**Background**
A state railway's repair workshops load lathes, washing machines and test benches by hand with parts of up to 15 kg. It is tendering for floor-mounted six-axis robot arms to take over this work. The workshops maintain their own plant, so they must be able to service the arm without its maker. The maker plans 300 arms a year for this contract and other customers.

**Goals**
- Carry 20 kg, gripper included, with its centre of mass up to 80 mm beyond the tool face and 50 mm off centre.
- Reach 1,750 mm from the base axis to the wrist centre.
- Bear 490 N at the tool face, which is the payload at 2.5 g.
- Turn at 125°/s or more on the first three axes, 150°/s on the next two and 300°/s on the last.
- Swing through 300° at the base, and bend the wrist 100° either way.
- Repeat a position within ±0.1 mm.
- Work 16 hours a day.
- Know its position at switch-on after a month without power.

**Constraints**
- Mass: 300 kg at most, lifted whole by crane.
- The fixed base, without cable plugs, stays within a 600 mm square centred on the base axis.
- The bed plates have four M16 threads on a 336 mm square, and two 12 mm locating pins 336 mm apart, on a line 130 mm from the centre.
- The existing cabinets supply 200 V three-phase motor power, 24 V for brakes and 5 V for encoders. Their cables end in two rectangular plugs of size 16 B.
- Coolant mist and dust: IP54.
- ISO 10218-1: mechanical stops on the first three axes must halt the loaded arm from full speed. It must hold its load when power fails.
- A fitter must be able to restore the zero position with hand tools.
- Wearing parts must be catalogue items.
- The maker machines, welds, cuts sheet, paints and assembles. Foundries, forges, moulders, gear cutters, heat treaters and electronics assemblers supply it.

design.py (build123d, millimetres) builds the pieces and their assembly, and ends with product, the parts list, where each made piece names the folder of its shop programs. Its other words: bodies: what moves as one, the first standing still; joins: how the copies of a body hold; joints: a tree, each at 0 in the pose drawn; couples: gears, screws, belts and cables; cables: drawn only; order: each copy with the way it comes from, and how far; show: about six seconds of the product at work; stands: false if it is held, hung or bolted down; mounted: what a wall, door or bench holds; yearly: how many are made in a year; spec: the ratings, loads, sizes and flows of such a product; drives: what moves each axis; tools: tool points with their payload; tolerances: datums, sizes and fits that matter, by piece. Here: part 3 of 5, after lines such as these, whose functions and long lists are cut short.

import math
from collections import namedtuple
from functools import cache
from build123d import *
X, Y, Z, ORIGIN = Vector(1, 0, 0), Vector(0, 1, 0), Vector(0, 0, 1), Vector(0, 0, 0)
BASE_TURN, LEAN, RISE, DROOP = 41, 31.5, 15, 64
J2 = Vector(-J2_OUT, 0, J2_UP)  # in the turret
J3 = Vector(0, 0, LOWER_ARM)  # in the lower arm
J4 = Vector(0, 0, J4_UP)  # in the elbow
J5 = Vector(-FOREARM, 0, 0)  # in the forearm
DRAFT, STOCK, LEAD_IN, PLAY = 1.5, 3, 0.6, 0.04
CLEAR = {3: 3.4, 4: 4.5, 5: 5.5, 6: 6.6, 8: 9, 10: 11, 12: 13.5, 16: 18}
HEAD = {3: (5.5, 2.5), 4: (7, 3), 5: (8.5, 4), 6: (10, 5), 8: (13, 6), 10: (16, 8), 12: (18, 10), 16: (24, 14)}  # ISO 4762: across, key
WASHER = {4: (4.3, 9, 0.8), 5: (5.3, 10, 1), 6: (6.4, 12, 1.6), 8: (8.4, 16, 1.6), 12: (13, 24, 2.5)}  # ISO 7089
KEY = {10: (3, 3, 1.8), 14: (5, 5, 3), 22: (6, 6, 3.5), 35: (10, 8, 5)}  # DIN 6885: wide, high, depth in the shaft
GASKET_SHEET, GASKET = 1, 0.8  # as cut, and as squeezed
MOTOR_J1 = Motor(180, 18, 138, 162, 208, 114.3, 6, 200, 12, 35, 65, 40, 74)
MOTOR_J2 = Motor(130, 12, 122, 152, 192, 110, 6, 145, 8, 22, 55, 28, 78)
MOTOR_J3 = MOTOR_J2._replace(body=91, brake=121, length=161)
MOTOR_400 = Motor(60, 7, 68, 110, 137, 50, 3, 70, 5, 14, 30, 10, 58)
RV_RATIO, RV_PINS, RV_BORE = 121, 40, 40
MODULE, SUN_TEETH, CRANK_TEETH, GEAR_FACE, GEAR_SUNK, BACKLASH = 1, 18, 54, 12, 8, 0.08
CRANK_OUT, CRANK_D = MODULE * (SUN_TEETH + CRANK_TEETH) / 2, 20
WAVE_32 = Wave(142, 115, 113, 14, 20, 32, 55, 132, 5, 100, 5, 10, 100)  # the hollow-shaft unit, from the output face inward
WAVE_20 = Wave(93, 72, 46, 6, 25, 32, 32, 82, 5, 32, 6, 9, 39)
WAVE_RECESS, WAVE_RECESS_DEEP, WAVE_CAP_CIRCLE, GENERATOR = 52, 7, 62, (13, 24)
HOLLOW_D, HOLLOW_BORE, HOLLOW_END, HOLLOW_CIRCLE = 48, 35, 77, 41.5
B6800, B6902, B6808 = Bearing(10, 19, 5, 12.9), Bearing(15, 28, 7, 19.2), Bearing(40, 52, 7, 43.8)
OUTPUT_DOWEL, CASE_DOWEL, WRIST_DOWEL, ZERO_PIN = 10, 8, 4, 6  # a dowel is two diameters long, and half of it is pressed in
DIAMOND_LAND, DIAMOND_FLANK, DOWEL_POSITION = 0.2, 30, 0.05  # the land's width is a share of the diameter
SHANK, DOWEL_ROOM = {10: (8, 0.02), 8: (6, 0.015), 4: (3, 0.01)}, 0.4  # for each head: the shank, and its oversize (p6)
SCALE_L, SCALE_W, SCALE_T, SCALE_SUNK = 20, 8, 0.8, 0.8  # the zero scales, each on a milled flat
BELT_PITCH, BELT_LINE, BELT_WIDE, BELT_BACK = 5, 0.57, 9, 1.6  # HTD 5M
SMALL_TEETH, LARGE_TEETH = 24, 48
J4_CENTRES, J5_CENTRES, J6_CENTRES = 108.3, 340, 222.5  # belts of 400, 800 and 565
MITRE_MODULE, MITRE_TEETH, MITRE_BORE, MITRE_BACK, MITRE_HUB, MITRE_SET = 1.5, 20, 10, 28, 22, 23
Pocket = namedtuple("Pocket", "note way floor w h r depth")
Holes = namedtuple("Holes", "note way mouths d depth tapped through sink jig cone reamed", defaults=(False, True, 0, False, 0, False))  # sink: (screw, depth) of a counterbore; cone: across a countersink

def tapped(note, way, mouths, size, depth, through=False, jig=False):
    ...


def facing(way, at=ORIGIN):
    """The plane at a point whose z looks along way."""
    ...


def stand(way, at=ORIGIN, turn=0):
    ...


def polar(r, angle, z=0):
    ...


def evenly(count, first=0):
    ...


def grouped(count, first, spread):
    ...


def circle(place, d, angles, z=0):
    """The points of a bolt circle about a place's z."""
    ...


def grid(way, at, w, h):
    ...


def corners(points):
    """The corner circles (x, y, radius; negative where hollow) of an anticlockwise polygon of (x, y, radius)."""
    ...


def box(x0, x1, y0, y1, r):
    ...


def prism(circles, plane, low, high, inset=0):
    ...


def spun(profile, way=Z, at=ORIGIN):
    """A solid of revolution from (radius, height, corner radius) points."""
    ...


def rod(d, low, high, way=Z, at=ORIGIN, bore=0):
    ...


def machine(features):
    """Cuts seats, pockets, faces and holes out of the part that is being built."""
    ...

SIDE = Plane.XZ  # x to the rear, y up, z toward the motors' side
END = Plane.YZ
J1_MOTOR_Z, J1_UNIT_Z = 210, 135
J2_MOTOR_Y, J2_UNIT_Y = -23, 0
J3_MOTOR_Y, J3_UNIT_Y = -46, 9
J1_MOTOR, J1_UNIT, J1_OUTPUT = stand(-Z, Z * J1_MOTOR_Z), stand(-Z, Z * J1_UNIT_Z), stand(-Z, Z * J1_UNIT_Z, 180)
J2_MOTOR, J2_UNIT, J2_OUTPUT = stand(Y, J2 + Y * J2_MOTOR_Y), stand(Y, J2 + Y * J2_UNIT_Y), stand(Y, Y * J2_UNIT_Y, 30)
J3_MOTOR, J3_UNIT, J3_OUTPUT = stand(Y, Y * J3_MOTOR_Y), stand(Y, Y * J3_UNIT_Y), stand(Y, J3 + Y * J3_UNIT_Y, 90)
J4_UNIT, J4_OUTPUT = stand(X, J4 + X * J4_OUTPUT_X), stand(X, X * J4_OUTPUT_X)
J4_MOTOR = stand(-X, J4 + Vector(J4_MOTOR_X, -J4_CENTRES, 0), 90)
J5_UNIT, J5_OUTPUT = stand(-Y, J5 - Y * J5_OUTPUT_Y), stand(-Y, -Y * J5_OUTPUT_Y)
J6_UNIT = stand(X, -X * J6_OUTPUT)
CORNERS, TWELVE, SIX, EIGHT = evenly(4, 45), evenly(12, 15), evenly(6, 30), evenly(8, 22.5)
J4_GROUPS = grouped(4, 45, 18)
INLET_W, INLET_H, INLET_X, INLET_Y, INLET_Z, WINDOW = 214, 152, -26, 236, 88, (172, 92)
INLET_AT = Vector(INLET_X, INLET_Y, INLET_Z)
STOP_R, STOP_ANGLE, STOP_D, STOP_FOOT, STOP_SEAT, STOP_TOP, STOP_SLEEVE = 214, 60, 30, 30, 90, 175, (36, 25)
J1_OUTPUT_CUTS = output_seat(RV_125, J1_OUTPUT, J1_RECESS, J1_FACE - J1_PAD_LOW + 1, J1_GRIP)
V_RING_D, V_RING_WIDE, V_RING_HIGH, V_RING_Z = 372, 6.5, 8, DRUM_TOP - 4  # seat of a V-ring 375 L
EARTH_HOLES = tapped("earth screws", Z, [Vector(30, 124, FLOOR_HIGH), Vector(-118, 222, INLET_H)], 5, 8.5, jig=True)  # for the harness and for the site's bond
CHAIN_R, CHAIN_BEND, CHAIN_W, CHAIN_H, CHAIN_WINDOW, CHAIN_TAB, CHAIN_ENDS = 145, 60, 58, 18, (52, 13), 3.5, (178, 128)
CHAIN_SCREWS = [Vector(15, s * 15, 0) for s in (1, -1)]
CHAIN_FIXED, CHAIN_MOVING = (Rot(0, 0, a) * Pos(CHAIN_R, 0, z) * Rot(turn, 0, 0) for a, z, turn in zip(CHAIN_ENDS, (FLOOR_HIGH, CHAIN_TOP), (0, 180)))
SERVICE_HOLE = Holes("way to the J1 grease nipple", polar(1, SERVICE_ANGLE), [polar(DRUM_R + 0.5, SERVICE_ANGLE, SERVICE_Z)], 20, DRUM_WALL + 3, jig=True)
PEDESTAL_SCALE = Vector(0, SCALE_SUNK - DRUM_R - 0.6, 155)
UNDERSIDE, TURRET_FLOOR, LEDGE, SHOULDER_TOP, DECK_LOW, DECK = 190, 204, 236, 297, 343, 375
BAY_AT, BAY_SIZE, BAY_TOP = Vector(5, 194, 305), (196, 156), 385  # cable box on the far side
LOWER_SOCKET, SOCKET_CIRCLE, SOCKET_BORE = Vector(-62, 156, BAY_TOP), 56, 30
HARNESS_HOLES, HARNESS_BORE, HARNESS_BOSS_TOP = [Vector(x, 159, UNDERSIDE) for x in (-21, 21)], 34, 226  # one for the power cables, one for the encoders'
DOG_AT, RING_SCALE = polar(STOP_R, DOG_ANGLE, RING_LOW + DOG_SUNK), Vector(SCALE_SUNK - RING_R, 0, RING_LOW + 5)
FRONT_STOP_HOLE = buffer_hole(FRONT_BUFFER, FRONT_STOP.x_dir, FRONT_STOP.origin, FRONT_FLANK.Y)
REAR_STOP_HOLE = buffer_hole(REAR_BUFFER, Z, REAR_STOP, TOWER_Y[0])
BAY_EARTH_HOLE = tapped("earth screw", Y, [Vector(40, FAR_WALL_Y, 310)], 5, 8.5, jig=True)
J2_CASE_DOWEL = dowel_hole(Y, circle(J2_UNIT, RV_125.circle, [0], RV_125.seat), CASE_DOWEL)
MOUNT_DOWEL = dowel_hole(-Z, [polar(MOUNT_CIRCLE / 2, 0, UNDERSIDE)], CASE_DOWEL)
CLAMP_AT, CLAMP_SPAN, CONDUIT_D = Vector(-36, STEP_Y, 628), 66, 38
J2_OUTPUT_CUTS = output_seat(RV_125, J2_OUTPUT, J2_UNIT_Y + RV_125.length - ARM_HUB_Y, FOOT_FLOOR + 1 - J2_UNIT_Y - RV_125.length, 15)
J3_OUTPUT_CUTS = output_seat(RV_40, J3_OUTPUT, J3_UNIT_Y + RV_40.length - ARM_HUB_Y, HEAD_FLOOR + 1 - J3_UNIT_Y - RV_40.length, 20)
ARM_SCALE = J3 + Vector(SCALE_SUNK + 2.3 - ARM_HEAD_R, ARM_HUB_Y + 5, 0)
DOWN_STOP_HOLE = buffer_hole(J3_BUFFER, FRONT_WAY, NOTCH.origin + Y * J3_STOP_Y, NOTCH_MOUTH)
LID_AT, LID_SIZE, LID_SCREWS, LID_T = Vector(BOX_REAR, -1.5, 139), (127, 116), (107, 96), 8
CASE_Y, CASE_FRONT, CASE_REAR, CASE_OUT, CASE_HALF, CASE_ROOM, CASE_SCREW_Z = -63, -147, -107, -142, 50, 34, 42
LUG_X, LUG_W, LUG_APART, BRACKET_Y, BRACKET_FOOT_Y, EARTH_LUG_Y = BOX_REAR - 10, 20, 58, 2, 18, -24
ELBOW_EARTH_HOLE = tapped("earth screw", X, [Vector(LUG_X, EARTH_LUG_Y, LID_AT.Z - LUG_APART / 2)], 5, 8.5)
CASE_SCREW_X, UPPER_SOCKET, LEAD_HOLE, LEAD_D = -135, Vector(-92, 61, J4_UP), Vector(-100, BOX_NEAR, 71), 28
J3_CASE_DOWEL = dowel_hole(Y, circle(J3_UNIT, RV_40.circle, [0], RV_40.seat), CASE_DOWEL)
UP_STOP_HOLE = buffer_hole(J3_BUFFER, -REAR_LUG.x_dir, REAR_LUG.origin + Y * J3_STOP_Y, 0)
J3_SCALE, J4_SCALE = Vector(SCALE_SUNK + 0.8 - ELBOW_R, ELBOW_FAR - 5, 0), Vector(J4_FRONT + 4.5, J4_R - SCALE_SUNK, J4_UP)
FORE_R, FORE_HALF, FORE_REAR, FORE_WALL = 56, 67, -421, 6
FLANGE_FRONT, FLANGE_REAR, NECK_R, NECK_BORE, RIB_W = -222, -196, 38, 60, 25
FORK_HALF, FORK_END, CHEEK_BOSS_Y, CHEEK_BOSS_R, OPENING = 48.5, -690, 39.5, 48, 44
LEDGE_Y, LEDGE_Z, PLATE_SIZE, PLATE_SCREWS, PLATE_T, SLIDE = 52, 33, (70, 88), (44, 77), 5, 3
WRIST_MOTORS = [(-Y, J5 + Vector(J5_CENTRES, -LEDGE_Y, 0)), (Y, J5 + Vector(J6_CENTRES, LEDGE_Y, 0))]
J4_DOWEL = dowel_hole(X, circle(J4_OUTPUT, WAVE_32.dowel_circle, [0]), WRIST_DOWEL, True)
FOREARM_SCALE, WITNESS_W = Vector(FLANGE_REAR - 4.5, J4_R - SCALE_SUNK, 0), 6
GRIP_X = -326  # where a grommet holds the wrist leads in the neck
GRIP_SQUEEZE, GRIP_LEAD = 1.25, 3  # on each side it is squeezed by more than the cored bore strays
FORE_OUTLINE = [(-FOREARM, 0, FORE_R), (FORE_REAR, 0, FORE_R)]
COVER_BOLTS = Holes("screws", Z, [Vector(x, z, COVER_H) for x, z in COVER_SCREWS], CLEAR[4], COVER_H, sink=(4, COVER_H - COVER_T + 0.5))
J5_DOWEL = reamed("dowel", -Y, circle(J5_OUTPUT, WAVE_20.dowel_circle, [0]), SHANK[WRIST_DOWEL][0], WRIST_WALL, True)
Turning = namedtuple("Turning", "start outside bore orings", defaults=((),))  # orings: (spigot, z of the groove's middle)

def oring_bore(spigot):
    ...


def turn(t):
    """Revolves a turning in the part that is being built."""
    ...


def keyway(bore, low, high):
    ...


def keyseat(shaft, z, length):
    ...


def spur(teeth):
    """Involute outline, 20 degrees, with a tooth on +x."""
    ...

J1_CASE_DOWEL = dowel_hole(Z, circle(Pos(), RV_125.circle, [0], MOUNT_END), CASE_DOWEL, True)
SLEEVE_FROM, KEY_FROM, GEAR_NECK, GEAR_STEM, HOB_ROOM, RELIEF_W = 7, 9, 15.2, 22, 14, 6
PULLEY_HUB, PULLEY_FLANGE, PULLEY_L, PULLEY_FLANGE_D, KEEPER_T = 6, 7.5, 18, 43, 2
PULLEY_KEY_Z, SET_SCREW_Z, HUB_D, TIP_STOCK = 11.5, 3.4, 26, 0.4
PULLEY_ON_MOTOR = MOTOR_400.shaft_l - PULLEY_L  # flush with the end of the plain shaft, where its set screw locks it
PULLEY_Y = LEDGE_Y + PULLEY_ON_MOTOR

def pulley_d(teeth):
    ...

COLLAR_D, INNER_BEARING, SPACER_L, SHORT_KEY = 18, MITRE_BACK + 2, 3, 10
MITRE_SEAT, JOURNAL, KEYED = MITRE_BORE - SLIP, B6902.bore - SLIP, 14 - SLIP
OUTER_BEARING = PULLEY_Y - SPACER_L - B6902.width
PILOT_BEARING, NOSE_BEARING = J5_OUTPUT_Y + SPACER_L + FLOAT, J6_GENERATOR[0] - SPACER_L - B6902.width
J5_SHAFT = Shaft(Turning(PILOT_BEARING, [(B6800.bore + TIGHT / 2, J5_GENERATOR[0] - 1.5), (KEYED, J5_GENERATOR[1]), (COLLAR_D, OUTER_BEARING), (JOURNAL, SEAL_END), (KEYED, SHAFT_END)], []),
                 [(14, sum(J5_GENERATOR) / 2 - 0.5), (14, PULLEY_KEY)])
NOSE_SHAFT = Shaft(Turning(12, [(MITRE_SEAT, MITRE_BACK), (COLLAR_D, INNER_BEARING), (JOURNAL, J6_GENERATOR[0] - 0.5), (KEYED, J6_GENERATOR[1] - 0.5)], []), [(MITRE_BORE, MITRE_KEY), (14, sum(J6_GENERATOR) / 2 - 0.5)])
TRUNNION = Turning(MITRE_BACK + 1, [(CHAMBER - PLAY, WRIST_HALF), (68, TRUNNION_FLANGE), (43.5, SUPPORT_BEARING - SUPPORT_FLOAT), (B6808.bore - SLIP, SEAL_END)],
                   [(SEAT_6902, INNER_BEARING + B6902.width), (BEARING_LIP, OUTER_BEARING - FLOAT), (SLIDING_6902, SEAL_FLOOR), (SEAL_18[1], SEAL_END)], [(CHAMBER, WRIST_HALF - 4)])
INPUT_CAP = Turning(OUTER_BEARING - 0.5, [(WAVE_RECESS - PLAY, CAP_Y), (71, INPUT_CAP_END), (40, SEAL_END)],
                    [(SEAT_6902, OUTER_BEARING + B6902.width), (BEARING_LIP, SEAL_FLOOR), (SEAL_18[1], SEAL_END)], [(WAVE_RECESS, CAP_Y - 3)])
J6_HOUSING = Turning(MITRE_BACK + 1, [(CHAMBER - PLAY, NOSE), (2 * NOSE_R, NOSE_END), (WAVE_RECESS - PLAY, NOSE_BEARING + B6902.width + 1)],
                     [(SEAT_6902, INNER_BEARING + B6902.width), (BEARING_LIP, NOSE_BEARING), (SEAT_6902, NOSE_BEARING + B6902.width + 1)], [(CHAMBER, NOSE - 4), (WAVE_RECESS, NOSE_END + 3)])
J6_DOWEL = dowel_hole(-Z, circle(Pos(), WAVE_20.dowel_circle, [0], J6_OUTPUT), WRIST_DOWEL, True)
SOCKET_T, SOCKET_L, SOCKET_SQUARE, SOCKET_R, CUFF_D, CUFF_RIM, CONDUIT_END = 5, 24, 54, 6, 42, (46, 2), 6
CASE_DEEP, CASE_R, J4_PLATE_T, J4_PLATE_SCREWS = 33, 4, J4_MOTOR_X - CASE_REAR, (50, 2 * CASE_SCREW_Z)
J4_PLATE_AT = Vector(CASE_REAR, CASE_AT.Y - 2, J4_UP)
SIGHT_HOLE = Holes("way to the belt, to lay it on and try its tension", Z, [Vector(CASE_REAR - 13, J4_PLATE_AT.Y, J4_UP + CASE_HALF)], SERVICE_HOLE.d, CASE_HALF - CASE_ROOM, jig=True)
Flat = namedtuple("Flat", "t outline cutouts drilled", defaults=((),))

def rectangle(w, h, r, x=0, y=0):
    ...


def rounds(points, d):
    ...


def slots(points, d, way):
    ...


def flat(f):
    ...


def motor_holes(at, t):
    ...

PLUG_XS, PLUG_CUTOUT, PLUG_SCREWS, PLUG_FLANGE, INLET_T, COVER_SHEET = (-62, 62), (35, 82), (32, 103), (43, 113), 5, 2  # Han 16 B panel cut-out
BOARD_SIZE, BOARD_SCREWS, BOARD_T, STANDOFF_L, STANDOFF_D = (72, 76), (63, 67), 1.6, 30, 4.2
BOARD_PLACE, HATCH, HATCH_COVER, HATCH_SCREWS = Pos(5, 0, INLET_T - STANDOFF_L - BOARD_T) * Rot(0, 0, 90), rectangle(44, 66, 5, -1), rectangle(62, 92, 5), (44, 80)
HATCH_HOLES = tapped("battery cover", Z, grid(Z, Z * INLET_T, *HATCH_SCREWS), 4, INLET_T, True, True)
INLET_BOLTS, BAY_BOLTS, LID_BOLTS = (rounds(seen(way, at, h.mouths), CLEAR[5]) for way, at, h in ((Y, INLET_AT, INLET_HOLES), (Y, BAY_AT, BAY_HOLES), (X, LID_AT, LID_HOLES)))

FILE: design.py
PLUG_HOLES = tapped("plug housings", Z, [p for x in PLUG_XS for p in grid(Z, Vector(x, 0, INLET_T), *PLUG_SCREWS)], 4, INLET_T, True, True)
STANDOFFS = [(BOARD_PLACE * Pos(p)).position for p in grid(Z, Z * (BOARD_T + STANDOFF_L), *BOARD_SCREWS)]
INLET_OUTLINE = rectangle(INLET_W - 6, 120, 6)
CONNECTOR_PLATE = Flat(INLET_T, INLET_OUTLINE, INLET_BOLTS + [rectangle(*PLUG_CUTOUT, 2, x) for x in PLUG_XS] + [HATCH], [PLUG_HOLES, HATCH_HOLES, Holes("standoffs", Z, STANDOFFS, STANDOFF_D, INLET_T, jig=True)])
CONNECTOR_GASKET = Flat(GASKET_SHEET, INLET_OUTLINE, INLET_BOLTS + [rectangle(*WINDOW, 4)])
BAY_COVER = Flat(COVER_SHEET, rectangle(BAY_SIZE[0] - 2, BAY_SIZE[1] - 2, 9), BAY_BOLTS)
BATTERY_COVER = Flat(COVER_SHEET, HATCH_COVER, rounds(HATCH_HOLES.mouths, CLEAR[4]))
BATTERY_GASKET = Flat(GASKET_SHEET, HATCH_COVER, BATTERY_COVER.cutouts + [HATCH])
REAR_LID = Flat(LID_T, rectangle(LID_SIZE[0] - 3, LID_SIZE[1] - 2, 7), [], [Holes("screws", Z, [Vector(*c[0][:2], LID_T) for c in LID_BOLTS], CLEAR[5], LID_T, jig=True)])
LID_GASKET = Flat(GASKET_SHEET, REAR_LID.outline, LID_BOLTS + [rectangle(LID_SCREWS[0] - 15, LID_SCREWS[1] - 15, 12)])
COVER_GASKET = Flat(GASKET_SHEET, [(x, y, r - 0.3) for x, y, r in FORE_OUTLINE], rounds(COVER_BOLTS.mouths, CLEAR[4]) + [[(x, y, OPENING + 2) for x, y, _ in FORE_OUTLINE]])
KEEPER = Flat(KEEPER_T, [(0, 0, PULLEY_FLANGE_D / 2)], rounds([ORIGIN], CLEAR[5]))
SPIGOT_HOLE = MOTOR_400.spigot + 0.3

WRIST_PLATE = Flat(PLATE_T, rectangle(*PLATE_SIZE, 6), rounds([ORIGIN], SPIGOT_HOLE) + slots(grid(Z, ORIGIN, *PLATE_SCREWS), CLEAR[4], X), [motor_holes(ORIGIN, PLATE_T)])
J4_MOTOR_ON_PLATE = X * (-J4_CENTRES - J4_PLATE_AT.Y)
J4_PLATE = Flat(J4_PLATE_T, rectangle(75, 2 * CASE_HALF, CASE_R), rounds([J4_MOTOR_ON_PLATE], SPIGOT_HOLE),
                [*[Pocket("slot to tension the belt", Z, p, CLEAR[5] + 2 * SLIDE, CLEAR[5], 2.6, J4_PLATE_T + 0.5) for p in grid(Z, -Z * 0.5, *J4_PLATE_SCREWS)], motor_holes(J4_MOTOR_ON_PLATE, J4_PLATE_T)._replace(jig=False)])
BOARD_PLUG_Y, CELL_XS, CELL_PLUS_Y, HOLDER_PEGS = -30, (-21.5, 0, 21.5), -11.5, (10.425, 27.375)
BOARD = Flat(BOARD_T, rectangle(*BOARD_SIZE, 2), rounds(grid(Z, ORIGIN, *BOARD_SCREWS) + [Vector(x, CELL_PLUS_Y + y) for x in CELL_XS for y in HOLDER_PEGS], 3.2))

ZERO_SCALE = Flat(SCALE_T, rectangle(SCALE_L, SCALE_W, 0.5), [])
TICKS, TICK_W, TICK_DEEP = [(x, 6 if x == 0 else 3) for x in range(-8, 9, 2)], 0.2, 0.3  # place and length of each


def make_zero_scale():
    with BuildPart() as plate:
        add(flat(ZERO_SCALE))
        with BuildSketch(Plane.XY.offset(SCALE_T)):
            for x, length in TICKS:
                with Locations((x, (SCALE_W - length) / 2)):
                    Rectangle(TICK_W, length)
        extrude(amount=-TICK_DEEP, mode=Mode.SUBTRACT)
    return plate.part


def make_connector_plate():
    return flat(CONNECTOR_PLATE)


def make_connector_gasket():
    return flat(CONNECTOR_GASKET)


def make_battery_cover():
    return flat(BATTERY_COVER)


def make_battery_gasket():
    return flat(BATTERY_GASKET)


def make_cable_box_cover():
    return flat(BAY_COVER)


def make_rear_lid():
    return flat(REAR_LID)


def make_lid_gasket():
    return flat(LID_GASKET)


def make_cover_gasket():
    return flat(COVER_GASKET)


def make_pulley_keeper():
    return flat(KEEPER)


def make_wrist_motor_plate():
    return flat(WRIST_PLATE)


def make_j4_motor_plate():
    return flat(J4_PLATE)


def make_battery_board():
    return flat(BOARD)


# ---- Connector bracket: x as in the elbow, z = 0 on the face that the connectors' flanges lie on; its foot is bent up behind the lugs
BRACKET_T, BRACKET_BEND, BRACKET_TIP, BRACKET_W, BRACKET_TIP_W, BRACKET_FOOT = COVER_SHEET, 2, 34, 72, 46, 24
Connector = namedtuple("Connector", "at poles pitch long wide")  # two rows of crimp contacts
POWER_CONNECTOR, SIGNAL_CONNECTOR = Connector(Vector(72, -13, 0), 24, 4.2, 52, 10), Connector(Vector(72, 13, 0), 36, 2.5, 48, 8)
CONNECTORS, EARS_APART, EAR_T, TRUNK_FACE, MATING_FACE, LEAD_FACE = (POWER_CONNECTOR, SIGNAL_CONNECTOR), 61, 2, 10, -10, -24
EAR_HOLES = tapped("connectors", -Z, [c.at + X * s * EARS_APART / 2 for c in CONNECTORS for s in (1, -1)], 3, BRACKET_T, True, True)
BRACKET_CUTOUTS = [rectangle(c.long + 0.6, c.wide + 0.6, 0.5, c.at.X, c.at.Y) for c in CONNECTORS]


def bracket_outline(end):
    """The web, which narrows toward its tip, carried on to an end."""
    half = [(BRACKET_TIP, BRACKET_TIP_W / 2, 4), (LUG_X - 14, BRACKET_W / 2, 4), (end, BRACKET_W / 2, 0.5)]
    return corners([(x, -y, r) for x, y, r in half] + half[::-1])


def make_connector_bracket():
    t = BRACKET_T
    with BuildPart() as bracket:
        with BuildSketch(Plane.XZ):
            with BuildLine():
                FilletPolyline((BRACKET_TIP, 0), (LUG_X + t, 0), (LUG_X + t, BRACKET_FOOT), radius=BRACKET_BEND + t)
                Line((LUG_X + t, BRACKET_FOOT), (LUG_X, BRACKET_FOOT))
                FilletPolyline((LUG_X, BRACKET_FOOT), (LUG_X, t), (BRACKET_TIP, t), radius=BRACKET_BEND)
                Line((BRACKET_TIP, t), (BRACKET_TIP, 0))
            make_face()
        extrude(amount=BRACKET_W / 2, both=True)
        add(prism(bracket_outline(LUG_X + 2 * t), Plane.XY, 0, BRACKET_FOOT), mode=Mode.INTERSECT)
        add([prism(cutout, Plane.XY, 0, t) for cutout in BRACKET_CUTOUTS], mode=Mode.SUBTRACT)
        machine([EAR_HOLES, Holes("screws", X, [Vector(LUG_X + t, s * LUG_APART / 2, BRACKET_FOOT_Y - BRACKET_Y) for s in (1, -1)], CLEAR[5], t)])
    return bracket.part


CLAMP_SQUEEZE, LINER_T, LINER_W = 1.5, 2, 21  # the conduit is squeezed by more than the cast floor strays
CLAMP_T, CLAMP_W, CLAMP_BEND, CLAMP_RISE, CLAMP_END = 1.5, 16, 2, CONDUIT_D / 2 - CLAMP_SQUEEZE, CLAMP_SPAN / 2 + 8
CLAMP_BOW = CONDUIT_D / 2 + LINER_T


def make_conduit_clamp():
    leg = CLAMP_BOW
    outer = leg + CLAMP_T
    with BuildPart() as clamp:
        with BuildSketch(Plane.XZ):
            with BuildLine():
                FilletPolyline((CLAMP_END, 0), (leg, 0), (leg, CLAMP_RISE), radius=CLAMP_BEND + CLAMP_T)
                RadiusArc((leg, CLAMP_RISE), (0, CLAMP_RISE + leg), -leg)
                Line((0, CLAMP_RISE + leg), (0, CLAMP_RISE + outer))
                RadiusArc((0, CLAMP_RISE + outer), (outer, CLAMP_RISE), outer)
                FilletPolyline((outer, CLAMP_RISE), (outer, CLAMP_T), (CLAMP_END, CLAMP_T), radius=CLAMP_BEND)
                Line((CLAMP_END, CLAMP_T), (CLAMP_END, 0))
            make_face()
            mirror(about=Plane.YZ)
        extrude(amount=CLAMP_W / 2, both=True)
        with GridLocations(CLAMP_SPAN, 0, 2, 1):
            Hole(CLEAR[6] / 2)
    return clamp.part


AIR, ORING_CORD, ORING_GROOVE = 0.3, 2, 2.7


def oring_groove(spigot, z):
    return rod(spigot + 1, z - ORING_GROOVE / 2, z + ORING_GROOVE / 2, bore=oring_bore(spigot))


def bolt_holes(d, size, angles, low, high):
    return [rod(d, low, high, Z, p) for p in circle(Pos(), size, angles)]


def socket_threads(m):
    """Where the power and the encoder plug screw on: (point of the socket's mouth, thread diameter)."""
    large = m.square > 150
    return (Vector(m.square / 2 + (18 if large else 24), -30 if large else 18, -m.body + 18 if large else 11 - m.body), 28), (Vector(m.cap / 2 + (24 if large else 20), 0, 18 - m.length), 18)


def tie_screws(m):
    return circle(Pos(), 1.075 * m.square, evenly(4, -28), -m.body)


def cap_screws(m):
    return circle(Pos(), m.cap + 9, CORNERS, -m.brake - 6)


def motor_section(m):
    """A square whose corners are notched to let screws and driver pass."""
    half, notch = m.square / 2, m.circle / 2 / math.sqrt(2) - m.screw - 1.5
    quarter = [(half, -notch + m.screw, 2), (half, notch - m.screw, 2), (half - m.screw / 2, notch, 1), (notch, notch, m.screw + 1), (notch, half - m.screw / 2, 1)]
    return corners([(*tuple(Vector(x, y).rotate(Axis.Z, a))[:2], r) for a in evenly(4) for x, y, r in quarter])


@cache
def make_motor_stator(m):
    with BuildPart() as stator:
        with BuildSketch():
            RectangleRounded(m.square, m.square, m.square / 12)
            Circle(0.64 * m.square if m.square > 150 else m.square, mode=Mode.INTERSECT)
        extrude(amount=-m.flange)
        add(prism(motor_section(m), Plane.XY, -m.body, -m.flange))
        flutes = [Vector(m.square / 2, s * m.circle / (5 if m.square > 100 else 7)).rotate(Axis.Z, a) for a in evenly(4) for s in (1, -1)]
        add([rod(m.square / 24, -m.body - 1, -m.flange - 1, Z, p) for p in flutes], mode=Mode.SUBTRACT)
        add(rod(m.spigot - PLAY, 0, m.spigot_h))
        if m.square > 100:
            add(oring_groove(m.spigot, m.spigot_h / 2), mode=Mode.SUBTRACT)
            mouth, d = socket_threads(m)[0]
            add([prism(box(-17, 17, -10.5, 10.5, 2), facing(X, mouth), -26, -12), rod(d, -12, 0, X, mouth), *[rod(4, -12, -10.5, X, p) for p in grid(X, mouth, 29, 16)]])
            add([rod(5, 0, 6, Z, p) for p in tie_screws(m)], mode=Mode.SUBTRACT)
        add([rod(0.55 * m.square, -m.body + 4, -m.flange - 2), rod(m.shaft + AIR, -m.body - 1, m.spigot_h), *bolt_holes(CLEAR[m.screw], m.circle, CORNERS, -m.flange - 0.5, 0)], mode=Mode.SUBTRACT)
    return stator.part


@cache
def make_motor_brake(m):
    with BuildPart() as brake:
        if m.square > 100:
            add(spun([(0, -m.body), (m.square / 2 - 2, -m.body), (m.square / 2 - 3, -m.brake, 5), (0, -m.brake)]))
            add([rod(11, -6, 0, Z, p) for p in tie_screws(m)] + [rod(29, -20, 0, X, socket_threads(m)[0][0])], mode=Mode.SUBTRACT)
        else:
            add(prism(motor_section(m), Plane.XY, -m.brake, -m.body))
            add(prism(rectangle(22, 18, 3, 0, -m.body - 9), END, m.square / 2 - 1, m.square / 2 + 12))
            add(rod(4, -12, 12, Y, Vector(m.square / 2 + 6, 0, -m.body - 9)))  # the screw through the lead's clamp
        add([rod(0.7 * m.square, -m.brake + 6, -m.brake + 13), rod(m.shaft + AIR, -m.brake, -m.body)], mode=Mode.SUBTRACT)
    return brake.part


@cache
def make_motor_encoder(m):
    with BuildPart() as encoder:
        add(spun([(0, -m.brake), (m.cap / 2, -m.brake), (m.cap / 2 - 1, -m.length, 3), (0, -m.length)]))
        if m.square > 100:
            add(prism(rectangle(m.cap + 2, m.cap + 2, 22), Plane.XY, -m.brake - 6, -m.brake))
            add([rod(3, 0, 6, Z, p) for p in cap_screws(m)], mode=Mode.SUBTRACT)
            mouth, d = socket_threads(m)[1]
            add([prism(rectangle(26, 26, 3), facing(X, mouth), -30, -10), rod(d, -10, 0, X, mouth), *[rod(3.5, -10, -9.2, X, p) for p in grid(X, mouth, 19, 19)]])
        else:
            add(prism(rectangle(16, 18, 3, 0, -m.brake - 10), END, m.cap / 2 - 3, m.square / 2 + 10))
            add(prism(rectangle(9, 26, 3, 0, -m.brake + 6), END, m.square / 2 + 1, m.square / 2 + 10))
        add([rod(37, -m.brake - 16, -m.brake - 6), rod(8 + AIR, -m.brake - 6, -m.brake)], mode=Mode.SUBTRACT)
    return encoder.part


def motor_key(m):
    return KEY_FROM + m.key_l / 2 if m.square > 100 else PULLEY_ON_MOTOR + PULLEY_KEY_Z


def shaft_screw(m):
    return 6 if m.square > 100 else 5


@cache
def make_motor_rotor(m):
    with BuildPart() as rotor:
        add([rod(m.shaft, -m.brake + 1, m.shaft_l), rod(8, -m.brake - 12, -m.brake + 1)])
        add(rod(0.55 * m.square - 1, -m.body + 4 + AIR, -m.flange - 2 - AIR))  # magnets
        add(rod(0.7 * m.square - 2, -m.brake + 6 + AIR, -m.brake + 13 - AIR))  # brake disc
        add(rod(33, -m.brake - 12, -m.brake - 10))  # code disc
        add([keyseat(m.shaft, motor_key(m), m.key_l), rod(shaft_screw(m), m.shaft_l - 18, m.shaft_l)], mode=Mode.SUBTRACT)
    return rotor.part


def plug_sizes(thread):
    """Reach of an angled plug from its socket's mouth, and the length of its leg."""
    return (60, 58) if thread > 20 else (40, 42)


@cache
def make_plug(thread):
    """Angled round plug: z out of the socket, its leg along -y."""
    reach, leg = plug_sizes(thread)
    r = thread / 2 + 1
    with BuildPart() as plug:
        add(spun([(thread / 2, -9), (r + 3, -9, 1), (r + 3, 10, 1), (r, 10), (r, reach - r - 2), (0, reach - r - 2), (0, 0), (thread / 2, 0)]))
        add(Solid.revolve(Face(Wire.make_circle(r, Plane.XY.offset(reach - r - 2))), 90, Axis((0, -r - 2, reach - r - 2), (1, 0, 0))))
        add(spun([(0, r + 2), (r, r + 2), (r, leg - 22), (r + 2.5, leg - 22, 1), (r + 2.5, leg - 6, 1), (r - 4, leg - 6), (r - 4, leg), (0, leg)], -Y, Z * reach))
    return plug.part


DISC_PACK = 100


def main_bearings(u):
    return [2, u.case - 18]


@cache
def make_cycloid_case(u):
    with BuildPart() as case:
        turn(Turning(0, [(u.spigot - PLAY, u.seat), (u.flange, u.top), (u.spigot - 4, u.case)], [(u.output + AIR, 14), (DISC_PACK, 26), (u.output - 23, u.case - 18), (u.output + AIR, u.case)]))
        add([oring_groove(u.spigot, u.seat - 6), *bolt_holes(CLEAR[u.screw], u.circle, TWELVE, u.seat, u.top), *bolt_holes(CASE_DOWEL, u.circle, [0], u.seat, u.seat + CASE_DOWEL + DOWEL_ROOM)], mode=Mode.SUBTRACT)
    return case.part


@cache
def make_main_bearing(u):
    return rod(u.output + AIR, 0, 12, bore=u.output - 23.8)


def crank_gear_z(u):
    return u.length - GEAR_SUNK - GEAR_FACE


@cache
def make_cycloid_output(u):
    with BuildPart() as output:
        turn(Turning(0, [(u.output - 1, 1.9), (u.output - 24, 13.8), (DISC_PACK - 6, 26.2), (u.output - 24, u.case - 5.9), (u.output - PLAY, u.length)], [(RV_BORE, u.length)]))
        add(bolt_holes(CRANK_D + 0.1, 2 * CRANK_OUT, evenly(3), 4, u.length) + bolt_holes(MODULE * CRANK_TEETH + 5, 2 * CRANK_OUT, evenly(3), crank_gear_z(u) - 1, u.length), mode=Mode.SUBTRACT)
        add(bolt_holes(CRANK_D + 6.2, 2 * CRANK_OUT, evenly(3), 13.9, 30.1) + bolt_holes(u.out_screw, u.out_circle, grouped(3, 60, u.out_spread), u.length - 22, u.length), mode=Mode.SUBTRACT)
        add(bolt_holes(OUTPUT_DOWEL, u.dowel_circle, [60], u.length - OUTPUT_DOWEL - DOWEL_ROOM, u.length), mode=Mode.SUBTRACT)
    return output.part


@cache
def make_crank(u):
    with BuildPart() as crank:
        add([rod(CRANK_D, 4.1, crank_gear_z(u)), rod(CRANK_D + 3, 14, 22, Z, X * 1.3), rod(CRANK_D + 3, 22, 30, Z, -X * 1.3)])
        with BuildSketch(Plane.XY.offset(crank_gear_z(u))):
            add(spur(CRANK_TEETH), rotation=180 / CRANK_TEETH)
        extrude(amount=GEAR_FACE)
    return crank.part


@cache
def make_wave_case_20():
    u = WAVE_20
    with BuildPart() as case:
        turn(Turning(u.boss, [(u.body - PLAY, u.front), (u.flange, u.length)], [(u.output + AIR, u.out_depth + 0.4), (50.4, u.length - WAVE_RECESS_DEEP), (WAVE_RECESS, u.length)]))
        add(bolt_holes(5, u.body - 6.5, evenly(16), u.boss - 3, u.boss + 1))
        add([rod(u.body + 1, z, z + 0.5, bore=u.body - 1) for z in (u.boss + 3, u.boss + 8)], mode=Mode.SUBTRACT)  # seams of the bearing's rings
        add(bolt_holes(CLEAR[5], u.circle, SIX, u.front, u.length) + bolt_holes(3.4, u.circle, evenly(6), u.front, u.front + 5) + bolt_holes(3, WAVE_CAP_CIRCLE, CORNERS, u.length - 6.5, u.length), mode=Mode.SUBTRACT)
    return case.part


@cache
def make_wave_output_20():
    u = WAVE_20
    with BuildPart() as output:
        turn(Turning(0, [(u.output - PLAY, u.out_depth + 0.5), (50, GENERATOR[1])], [(B6800.outside, u.out_depth + 1.5), (48.6, GENERATOR[1])]))
        add(bolt_holes(u.out_screw, u.out_circle, EIGHT, 0, u.out_depth + 1.5) + bolt_holes(WRIST_DOWEL, u.dowel_circle, [0], 0, WRIST_DOWEL + DOWEL_ROOM), mode=Mode.SUBTRACT)
    return output.part


@cache
def make_wave_generator_20():
    with BuildPart() as generator:
        add(rod(48.2, *GENERATOR, bore=14))
        add(keyway(14, *GENERATOR), mode=Mode.SUBTRACT)
    return generator.part


# The rollers of the J4 unit lie on a circle of 111, with 4.6 of outer race inside the screw holes. They may carry 580 N m in work, and 2,400 in a stop (1.5 under their static rating).
# Forearm, wrist and 20 kg at 100 from the flange ask 240 at rest, 500 while J3 reaches full speed in 0.2 s, and under 900 when J3 is stopped at its peak torque
ROLLER_RING = (105, 117)


def make_wave_case_32():
    u = WAVE_32
    with BuildPart() as case:
        turn(Turning(u.boss + AIR, [(u.body, u.front), (u.flange, u.seat), (u.body - PLAY, u.length)], [(ROLLER_RING[0] + 0.4, 21.9), (ROLLER_RING[1] + 0.2, 30.1), (81.4, 51), (HOLLOW_D + 0.2, u.length)]))
        add([oring_groove(u.body, u.seat + 6), *bolt_holes(CLEAR[u.screw], u.circle, TWELVE, u.front, u.seat)], mode=Mode.SUBTRACT)
    return case.part


def make_wave_output_32():
    u = WAVE_32
    with BuildPart() as output:
        turn(Turning(0, [(u.output - PLAY, u.boss), (ROLLER_RING[0], 22), (ROLLER_RING[1], 30), (81, 50)], [(HOLLOW_BORE - 1, 7.8), (HOLLOW_D + 0.2, 30), (79.4, 50)]))
        add(bolt_holes(u.out_screw, u.out_circle, J4_GROUPS, 0, u.out_depth + 2) + bolt_holes(WRIST_DOWEL, u.dowel_circle, [0], 0, WRIST_DOWEL + DOWEL_ROOM), mode=Mode.SUBTRACT)
    return output.part


def make_hollow_shaft():
    with BuildPart() as hollow:
        turn(Turning(8, [(HOLLOW_D - PLAY, 38), (79, 50.8), (HOLLOW_D - PLAY, HOLLOW_END)], [(HOLLOW_BORE, HOLLOW_END)]))
        add(bolt_holes(3, HOLLOW_CIRCLE, CORNERS, HOLLOW_END - 10, HOLLOW_END), mode=Mode.SUBTRACT)
    return hollow.part


@cache
def make_mitre_gear():
    """The apex lies at the origin, a tooth on +x."""
    pitch = MITRE_MODULE * MITRE_TEETH / 2
    cone = pitch * math.sqrt(2)
    base, toe = cone * math.cos(math.radians(20)), 0.7
    involute = lambda r: math.tan(a := math.acos(min(base / r, 1))) - a
    half = lambda h: math.degrees(((math.pi * MITRE_MODULE - 0.35) / 4 + cone * (involute(cone) - involute(cone + h))) / pitch)
    heel = lambda h: (pitch + h / math.sqrt(2), pitch - h / math.sqrt(2))
    heights = [-1.3 * MITRE_MODULE, -0.5 * MITRE_MODULE, 0, 0.5 * MITRE_MODULE, 1.2 * MITRE_MODULE]
    section = lambda z: Wire.make_polygon([polar(z * heel(h)[0] / heel(h)[1], a + s * half(h), z) for a in evenly(MITRE_TEETH) for s in (-1, 1) for h in heights[::-s]])
    tip, root = heel(MITRE_MODULE), heel(-2 * MITRE_MODULE)
    with BuildPart() as gear:
        add(spun([(0, root[1] * toe), (root[0] * toe, root[1] * toe), (tip[0] * toe, tip[1] * toe), tip, root, (0, root[1])]))
        add(Solid.make_loft([section(9), section(18)], ruled=True), mode=Mode.INTERSECT)
        add(rod(MITRE_HUB, root[1] - 0.5, MITRE_BACK))
        add([rod(MITRE_BORE, 0, MITRE_BACK), keyway(MITRE_BORE, 0, MITRE_BACK), rod(4, 0, MITRE_HUB, -X, Z * MITRE_SET)], mode=Mode.SUBTRACT)
    return gear.part


def make_belt(centres, far_teeth):
    # Only the back of the belt is drawn, not its teeth
    wheels = [(0, 0, pulley_d(SMALL_TEETH) / 2), (centres, 0, pulley_d(far_teeth) / 2)]
    return prism(wheels, Plane.XY, 0, BELT_WIDE, -BELT_BACK) - prism(wheels, Plane.XY, 0, BELT_WIDE)


@cache
def make_inner_ring(b):
    return rod(b.land, 0, b.width, bore=b.bore)


@cache
def make_outer_ring(b):
    return rod(b.outside, 0, b.width, bore=b.land + 0.4)


@cache
def make_lip_seal(size):
    bore, outside, width = size
    return spun([(outside / 2 + 0.1, 0), (outside / 2 + 0.1, width), (outside / 2 - 2, width), (outside / 2 - 2, 2), (bore / 2 + 2.5, 2), (bore / 2 + 2, width - 1), (bore / 2 - 0.15, width - 2), (bore / 2 + 1, 0)])


def make_v_ring():
    """As fitted: stretched on from a free bore of 340, its lip bent down by 2.5."""
    r, out = V_RING_D / 2 - 0.3, V_RING_D / 2 + V_RING_WIDE - 0.5
    return spun([(r, 0), (out, 0), (out, 4), (r + 2, 4.5), (out, V_RING_HIGH - 1.2), (out, V_RING_HIGH + 0.15), (out - 1.5, V_RING_HIGH + 0.15), (r, 5.5)])


def grommet(d, length, holes, squeeze=0.3, lead=1):
    """A split rubber plug that grips each of its cables: (cable, x, y)."""
    with BuildPart() as plug:
        add(spun([(0, -length), (d / 2 - 0.6, -length), (d / 2 + squeeze, lead - length), (d / 2 + squeeze, 0), (0, 0)]))
        for size, x, y in holes:
            add(rod(size - 0.2, -length, 0, Z, Vector(x, y)), mode=Mode.SUBTRACT)
    return plug.part


# The six cables through J1: diameter, lane and layer in the chain's window, grommet, and place in it. The two thin ones lie one over the other
Harness = namedtuple("Harness", "d lane layer grommet angle")
POWER_TRUNK, J1_POWER, J2_POWER = Harness(11, 20, 0, 0, 90), Harness(11, -3, 0, 0, 330), Harness(11, 8.5, 0, 0, 210)
SIGNAL_TRUNK, J1_SIGNAL, J2_SIGNAL = Harness(10, -14, 0, 1, 90), Harness(6, -22.5, -3.1, 1, 330), Harness(6, -22.5, 3.1, 1, 210)
HARNESS, GROMMET_CIRCLE = (POWER_TRUNK, J1_POWER, J2_POWER, SIGNAL_TRUNK, J1_SIGNAL, J2_SIGNAL), 15
WRIST_CABLES = [(6, -4, -4), (5, 4, -4), (6, 4, 4), (5, -4, 4)]
LEAD_CABLES = [(9, -5, -5), (6, 5, -6), (6, -5, 6), (5, 5, 5)]


def make_harness_grommet(k=0):
    return grommet(HARNESS_BORE, 13, [(c.d, *tuple(polar(GROMMET_CIRCLE / 2, c.angle))[:2]) for c in HARNESS if c.grommet == k])


def make_signal_grommet():
    return make_harness_grommet(1)


def make_lead_grommet():
    return grommet(LEAD_D, 7, LEAD_CABLES)


def make_neck_grommet():
    return grommet(NECK_BORE, 9, WRIST_CABLES, GRIP_SQUEEZE, GRIP_LEAD)


@cache
def make_blanking_grommet():
    return grommet(SERVICE_HOLE.d, 8, [])


def make_sealing_cap():
    return grommet(B6800.outside, 6, [])


@cache
def make_conduit_cuff():
    """Its rim is pinched under the socket."""
    bore, grip, (rim_d, rim_t) = SOCKET_BORE / 2 - 2.3, CONDUIT_D / 2 - 0.15, CUFF_RIM
    return spun([(bore, -0.3, 1), (rim_d / 2 - 0.4, -0.3), (rim_d / 2 - 0.4, rim_t), (CUFF_D / 2, rim_t), (CUFF_D / 2, SOCKET_L), (grip, SOCKET_L), (grip, CONDUIT_END - 0.5), (bore, CONDUIT_END - 0.5, 2)])


@cache
def make_chain_end():
    """An end link, which grips the six cables side by side; z = 0 on the face that it is screwed to."""
    # The links between the two ends roll with the cables, and aren't drawn
    with BuildPart() as link:
        add([prism(rectangle(CHAIN_W, CHAIN_H, 1), Plane.XY, 0, CHAIN_H), prism(rectangle(16, 46, 3, CHAIN_SCREWS[0].X), Plane.XY, 0, CHAIN_TAB)])
        add(prism(rectangle(*CHAIN_WINDOW, 1, 0, CHAIN_H / 2), SIDE, -CHAIN_H / 2, CHAIN_H / 2), mode=Mode.SUBTRACT)
        machine([Holes("screws", Z, [p + Z * CHAIN_TAB for p in CHAIN_SCREWS], CLEAR[5], CHAIN_TAB, cone=11.2)])
    return link.part


@cache
def make_dowel(d):
    """A round shank to press in, and a wider head that is relieved to two lands, on y."""
    shank, head, land, slope = sum(SHANK[d]) / 2, (d - PLAY) / 2, DIAMOND_LAND * d, math.tan(math.radians(DIAMOND_FLANK))
    apex, lead = math.sqrt(head ** 2 - (land / 2) ** 2) + land / 2 / slope, d / 10
    with BuildPart() as pin:
        add(spun([(0, 0), (shank - lead / 2, 0), (shank, lead), (shank, d), (head, d), (head, 2 * d - lead), (head - lead, 2 * d), (0, 2 * d)]))
        with BuildSketch(Plane.XY.offset(d)):
            Circle(d)
            Polygon((apex * slope, 0), (0, apex), (-apex * slope, 0), (0, -apex), mode=Mode.SUBTRACT)
        extrude(amount=d, mode=Mode.SUBTRACT)
    return pin.part


@cache
def make_earth_lug():
    with BuildPart() as lug:
        add([rod(10, 0, 1), prism(box(-2.5, 2.5, 0, 10, 0), Plane.XY, 0, 1), rod(6, 8, 16, Y, Z * 3.2)])
        add(rod(WASHER[5][0], 0, 1), mode=Mode.SUBTRACT)
    return lug.part


@cache
def make_oring(spigot):
    return Solid.make_torus((oring_bore(spigot) + ORING_CORD) / 2, ORING_CORD / 2)


@cache
def make_key(shaft_d, length):
    """It lies in its seat along z, on the +x side of the shaft."""
    wide, tall, deep = KEY[shaft_d]
    return prism([(0, (wide - length) / 2, wide / 2), (0, (length - wide) / 2, wide / 2)], END, shaft_d / 2 - deep, shaft_d / 2 - deep + tall)


@cache
def make_screw(kind, d, length):
    across, key = HEAD[d]
    with BuildPart() as screw:
        if kind == "ISO4026":
            top, key = 0, d / 2
            add(rod(d, -length, 0))
        elif kind == "ISO10642":
            top, key = 0, 0.6 * d
            add(spun([(0, -length), (d / 2, -length), (d / 2, -0.62 * d), (1.12 * d, 0), (0, 0)]))
        else:
            top, across, key = (d, across, key) if kind == "ISO4762" else (0.55 * d, 1.9 * d, 0.6 * d)
            add(spun([(0, -length), (d / 2 - 0.4, -length), (d / 2, 0.4 - length), (d / 2, 0), (across / 2, 0), (across / 2, top, d / 10 if kind == "ISO4762" else top - 0.4), (0, top)]))
        with BuildSketch(Plane.XY.offset(top)):
            RegularPolygon(key / 2, 6, major_radius=False)
        extrude(amount=-0.4 * d, mode=Mode.SUBTRACT)
    return screw.part


@cache
def make_washer(bore, outside, t):
    return rod(outside, 0, t, bore=bore)


@cache
def make_eye_bolt():
    with BuildPart() as eye:
        add(spun([(0, -17), (5, -17), (5, 0), (12.5, 0), (12.5, 3), (8, 8), (0, 8)]))
        add(Solid.make_torus(17, 4.5, facing(Y, Z * 22.5)))
    return eye.part


@cache
def make_nipple():
    with BuildPart() as nipple:
        with BuildSketch():
            RegularPolygon(3.5, 6, major_radius=False)
        extrude(amount=3)
        add(spun([(0.8, -5.5), (3, -5.5), (3, 3), (2.2, 4), (2.2, 6), (3.25, 8, 1), (2, 10.5), (0.8, 10.5)]))
    return nipple.part


@cache
def make_buffer(b):
    r, waist = b.d / 2, b.d / 2 - 1.5
    return spun([(0, -b.stud_l), (b.stud / 2, -b.stud_l), (b.stud / 2, 0), (r, 0), (r, b.plate), (waist, b.plate + 2), (waist, b.high - b.plate - 2), (r, b.high - b.plate), (r, b.high, 1), (0, b.high)])


def make_stop_sleeve():
    return rod(STOP_SLEEVE[0], STOP_TOP - STOP_SLEEVE[1] - 1, STOP_TOP - 1, bore=STOP_D - 0.7)


@cache
def make_heavy_socket():
    (wide, long), levers = PLUG_FLANGE, 57
    with BuildPart() as socket:
        add([prism(rectangle(wide, long, 4), Plane.XY, 0, 4), prism(rectangle(wide, long - 20, 5), Plane.XY, 4, 29), prism(rectangle(34, 78, 2), Plane.XY, -22, 0)])
        for s in (1, -1):
            add(prism(box(-levers / 2, levers / 2, 14, 61, 6), Plane.XY, 14, 24).rotate(Axis.Z, 90 - 90 * s) - prism(rectangle(wide + 4, long + 3, 3), Plane.XY, 0, 29))
            add(rod(7, -levers / 2 + 1, levers / 2 - 1, X, Vector(0, s * 22, 19)))
        add([prism(rectangle(36, long - 28, 3), Plane.XY, 14, 29), *[rod(CLEAR[4], 0, 4, Z, p) for p in grid(Z, ORIGIN, *PLUG_SCREWS)]], mode=Mode.SUBTRACT)
        add([rod(2.5, 13, 25, Z, Vector(x, y)) for x in (-10, 0, 10) for y in range(-35, 36, 7)])
    return socket.part


@cache
def make_socket_gasket():
    return flat(Flat(GASKET_SHEET, rectangle(*PLUG_FLANGE, 4), [rectangle(*PLUG_CUTOUT, 2)] + rounds(grid(Z, ORIGIN, *PLUG_SCREWS), CLEAR[4])))


def cavities(c, low, high):
    return [prism(rectangle(c.pitch - 1, c.pitch - 1, 0, (k - (c.poles - 2) / 4) * c.pitch, s * c.pitch / 2), Plane.XY, low, high) for k in range(c.poles // 2) for s in (1, -1)]


def make_trunk_socket(c):
    """The half of a connector pair that ends a trunk, and is screwed to the bracket by its ears."""
    with BuildPart() as socket:
        add([prism(rectangle(c.long, c.wide, 0.5), Plane.XY, MATING_FACE, TRUNK_FACE), prism(rectangle(EARS_APART + 8, c.wide + 3, 2), Plane.XY, -EAR_T, 0)])
        add(cavities(c, TRUNK_FACE - 3, TRUNK_FACE) + [rod(CLEAR[3], -EAR_T, 0, Z, X * s * EARS_APART / 2) for s in (1, -1)], mode=Mode.SUBTRACT)
    return socket.part


def make_lead_plug(c):
    """The keyed half that gathers four leads; its latch lies on the side away from the other connector."""
    side = math.copysign(1, c.at.Y)
    with BuildPart() as plug:
        add([prism(rectangle(c.long, c.wide, 0.5), Plane.XY, LEAD_FACE, MATING_FACE), prism(rectangle(8, 3, 0.5, 0, side * (c.wide / 2 + 1.5)), Plane.XY, LEAD_FACE + 3, MATING_FACE + 6)])
        add(cavities(c, LEAD_FACE, LEAD_FACE + 3), mode=Mode.SUBTRACT)
    return plug.part


def make_clamp_liner():
    inside = [(0, CLAMP_RISE, CLAMP_BOW), (0, -CLAMP_BOW, CLAMP_BOW)]
    with BuildPart() as liner:
        add(prism(inside, Plane.XZ, -LINER_W / 2, LINER_W / 2))
        add(prism(inside, Plane.XZ, -LINER_W / 2, LINER_W / 2, LINER_T), mode=Mode.SUBTRACT)
        split(bisect_by=Plane.XY.offset(CLAMP_BEND + CLAMP_T))
    return liner.part


BASE, TURRET = Rot(0, 0, -BASE_TURN), Pos()
ARM = Pos(J2) * Rot(0, LEAN, 0)
ELBOW = ARM * Pos(J3) * Rot(0, RISE - LEAN, 0)

FORE = ELBOW * Pos(J4)
WRIST = FORE * Pos(J5) * Rot(0, -DROOP, 0)
FLIP = Rot(180, 0, 0)


def up(z):
    return Pos(0, 0, z)


UNDER = up(-(GASKET_SHEET + GASKET) / 2)  # a gasket under its cover, drawn into both faces by its squeeze


CASE_1, OUT_1 = TURRET * J1_UNIT, BASE * J1_OUTPUT
CASE_2, OUT_2 = TURRET * J2_UNIT, ARM * J2_OUTPUT
CASE_3, OUT_3 = ELBOW * J3_UNIT, ARM * J3_OUTPUT
CASE_4, CASE_5, OUT_5, CASE_6 = ELBOW * J4_UNIT, FORE * J5_UNIT, WRIST * J5_OUTPUT, WRIST * J6_UNIT
MOTOR_1, MOTOR_2, MOTOR_3, MOTOR_4 = TURRET * J1_MOTOR, TURRET * J2_MOTOR, ELBOW * J3_MOTOR, ELBOW * J4_MOTOR
MOTOR_5, MOTOR_6 = (FORE * stand(way, at) for way, at in WRIST_MOTORS)
ROTOR_1, ROTOR_2, ROTOR_3 = OUT_1 * up(J1_UNIT_Z - J1_MOTOR_Z), OUT_2 * up(J2_MOTOR_Y - J2_UNIT_Y), OUT_3 * up(J3_MOTOR_Y - J3_UNIT_Y)
NEAR_CHEEK, FAR_CHEEK = FORE * stand(-Y, J5), FORE * stand(Y, J5)
SIDE_SHAFT, NOSE_AXIS = WRIST * stand(Y), WRIST * stand(-X)
PINION = NOSE_AXIS * Rot(0, 0, 180 / MITRE_TEETH)
MITRE_SET_SCREW = stand(-X, Vector(-MITRE_SEAT / 2 - 6, 0, MITRE_SET))
HARNESS_WAYS, LEAD_WAY = [TURRET * stand(Z, p + Z * (HARNESS_BOSS_TOP - 1 - UNDERSIDE)) for p in HARNESS_HOLES], ELBOW * stand(-Y, LEAD_HOLE + Y * 2)
INLET, BAY, LID = BASE * stand(Y, INLET_AT + Y * GASKET), TURRET * stand(Y, BAY_AT), ELBOW * stand(X, LID_AT + X * GASKET)
BASE_SOCKETS = [INLET * Pos(x, 0, INLET_T + GASKET) for x in PLUG_XS]
SERVICE_WAY, NECK_GRIP = BASE * stand(SERVICE_HOLE.way, SERVICE_HOLE.mouths[0] - SERVICE_HOLE.way * 1.5), FORE * stand(X, X * GRIP_X)
SIGHT_WAY = ELBOW * stand(Z, SIGHT_HOLE.mouths[0])
BRACKET, HATCH_AT, CLAMP = ELBOW * stand(Y, Vector(0, BRACKET_Y, LID_AT.Z)), INLET * up(INLET_T + GASKET), ARM * stand(Y, CLAMP_AT)
EARTH_LUGS = [BASE * Pos(EARTH_HOLES.mouths[0]), TURRET * stand(Y, BAY_EARTH_HOLE.mouths[0]), ELBOW * stand(X, ELBOW_EARTH_HOLE.mouths[0])]
CHAIN_LINKS, DOG = [BASE * CHAIN_FIXED, TURRET * CHAIN_MOVING], TURRET * stand(-Z, DOG_AT)
# Each scale is glued to its link, with its ticks toward its partner across the joint
ZERO_SCALES = [("base", "Pedestal", BASE * stand(-Y, PEDESTAL_SCALE)), ("turret", "Turret", TURRET * stand(-X, RING_SCALE)), ("lower arm", "Lower arm", ARM * stand(-X, ARM_SCALE, 90)),
               ("elbow", "Elbow housing", ELBOW * stand(-X, J3_SCALE, -90)), ("elbow", "Elbow housing", ELBOW * stand(Y, J4_SCALE, 90)), ("forearm", "Forearm", FORE * stand(Y, FOREARM_SCALE, -90))]
BOARD_AT = INLET * BOARD_PLACE
COVERS = [FORE * stand(way, way * (FORE_HALF + GASKET)) for way in (-Y, Y)]
SOCKETS = [TURRET * stand(Z, LOWER_SOCKET), ELBOW * stand(Y, UPPER_SOCKET)]
J4_PLATE_PLACE = ELBOW * stand(X, J4_PLATE_AT)
PULLEYS = [m * up(PULLEY_ON_MOTOR) for m in (MOTOR_4, MOTOR_5, MOTOR_6)] + [s * up(PULLEY_Y) for s in (NEAR_CHEEK, SIDE_SHAFT)]
PULLEY_BODIES = ["J4 rotor", "J5 rotor", "J6 rotor", "J5 input", "J6 input"]
SEALED_SHAFTS = [NEAR_CHEEK, SIDE_SHAFT]
CHAMBER_ORINGS = [SIDE_SHAFT * up(TRUNNION.orings[0][1]), NOSE_AXIS * up(J6_HOUSING.orings[0][1])]
WAVE_ORINGS = [NEAR_CHEEK * up(INPUT_CAP.orings[0][1]), NOSE_AXIS * up(J6_HOUSING.orings[1][1])]
BEARINGS = [NEAR_CHEEK * up(OUTER_BEARING), SIDE_SHAFT * up(INNER_BEARING), SIDE_SHAFT * up(OUTER_BEARING), PINION * up(INNER_BEARING), PINION * up(NOSE_BEARING)]
SHORT_KEYS = [p * up(PULLEY_KEY_Z) for p in PULLEYS] + [NEAR_CHEEK * up(J5_SHAFT.keys[0][1]), PINION * up(NOSE_SHAFT.keys[1][1])]
LARGE_MOTORS = [(MOTOR_J1, MOTOR_1, 180), (MOTOR_J2, MOTOR_2, 90), (MOTOR_J3, MOTOR_3, 90)]  # with the turn that hangs their plugs downward
POWER_PLUGS, ENCODER_PLUGS = ([place * stand(X, socket_threads(m)[k][0], turn) for m, place, turn in LARGE_MOTORS] for k in (0, 1))


def cranks(output):
    return [output * Rot(0, 0, a) * Pos(CRANK_OUT, 0, 0) for a in evenly(3)]


def heads(link, holes, rise=0):
    """Where the screws of a set of holes bear: rise above their mouths, or on the floor of their counterbores."""
    return [link * stand(holes.way, p + holes.way * (rise - (holes.sink[1] if holes.sink else 0))) for p in holes.mouths]


def round_of(place, d, angles, z, flip=False):
    return [place * Pos(polar(d / 2, a, z)) * (FLIP if flip else Pos()) for a in angles]


def motor_screws(m, place, washer=0):
    return round_of(place, m.circle, CORNERS, -m.flange - washer, True)


def own_screws(motor_place, points, d):
    """The screws that hold a bought motor together; only their heads and the start of their shanks are drawn."""
    return [motor_place * stand(-Z, p) * make_screw("ISO4762", d, 6) for p in points]


J2_BUFFERS, J3_BUFFERS = heads(TURRET, FRONT_STOP_HOLE) + heads(TURRET, REAR_STOP_HOLE), heads(ELBOW, DOWN_STOP_HOLE) + heads(ELBOW, UP_STOP_HOLE)
DOWEL_D = {"Output dowel": OUTPUT_DOWEL, "Case dowel": CASE_DOWEL, "Wrist dowel": WRIST_DOWEL}
# For each dowel: its body, the piece that it is pressed into, that piece's place, the hole, and a point on the axis of the spigot beside it
DOWELS = {"Output dowel": [("base", "Pedestal", BASE, J1_OUTPUT_CUTS[2], ORIGIN), ("lower arm", "Lower arm", ARM, J2_OUTPUT_CUTS[2], ORIGIN), ("lower arm", "Lower arm", ARM, J3_OUTPUT_CUTS[2], J3)],
          "Case dowel": [("turret", "J1 mount", MOTOR_1, J1_CASE_DOWEL, ORIGIN), ("turret", "Turret", TURRET, J2_CASE_DOWEL, J2), ("elbow", "Elbow housing", ELBOW, J3_CASE_DOWEL, ORIGIN),
                         ("turret", "Turret", TURRET, MOUNT_DOWEL, ORIGIN)],
          "Wrist dowel": [("forearm", "Forearm", FORE, J4_DOWEL, ORIGIN), ("wrist", "Wrist body", WRIST, J5_DOWEL, ORIGIN), ("flange", "Tool flange", NOSE_AXIS, J6_DOWEL, ORIGIN)]}


def dowels(name):
    """Each is turned so that its lands bear round the axis, and its relieved sides look along the radius."""
    d, pins = DOWEL_D[name], []
    for _, _, place, hole, axis in DOWELS[name]:
        foot = hole.mouths[0] - hole.way * d
        radius = hole.way.cross(foot - axis).cross(hole.way)
        pins.append(place * Plane(foot, x_dir=radius, z_dir=hole.way).location * make_dowel(d))
    return pins


Screws = namedtuple("Screws", "body d length places bright kind", defaults=(False, "ISO4762"))
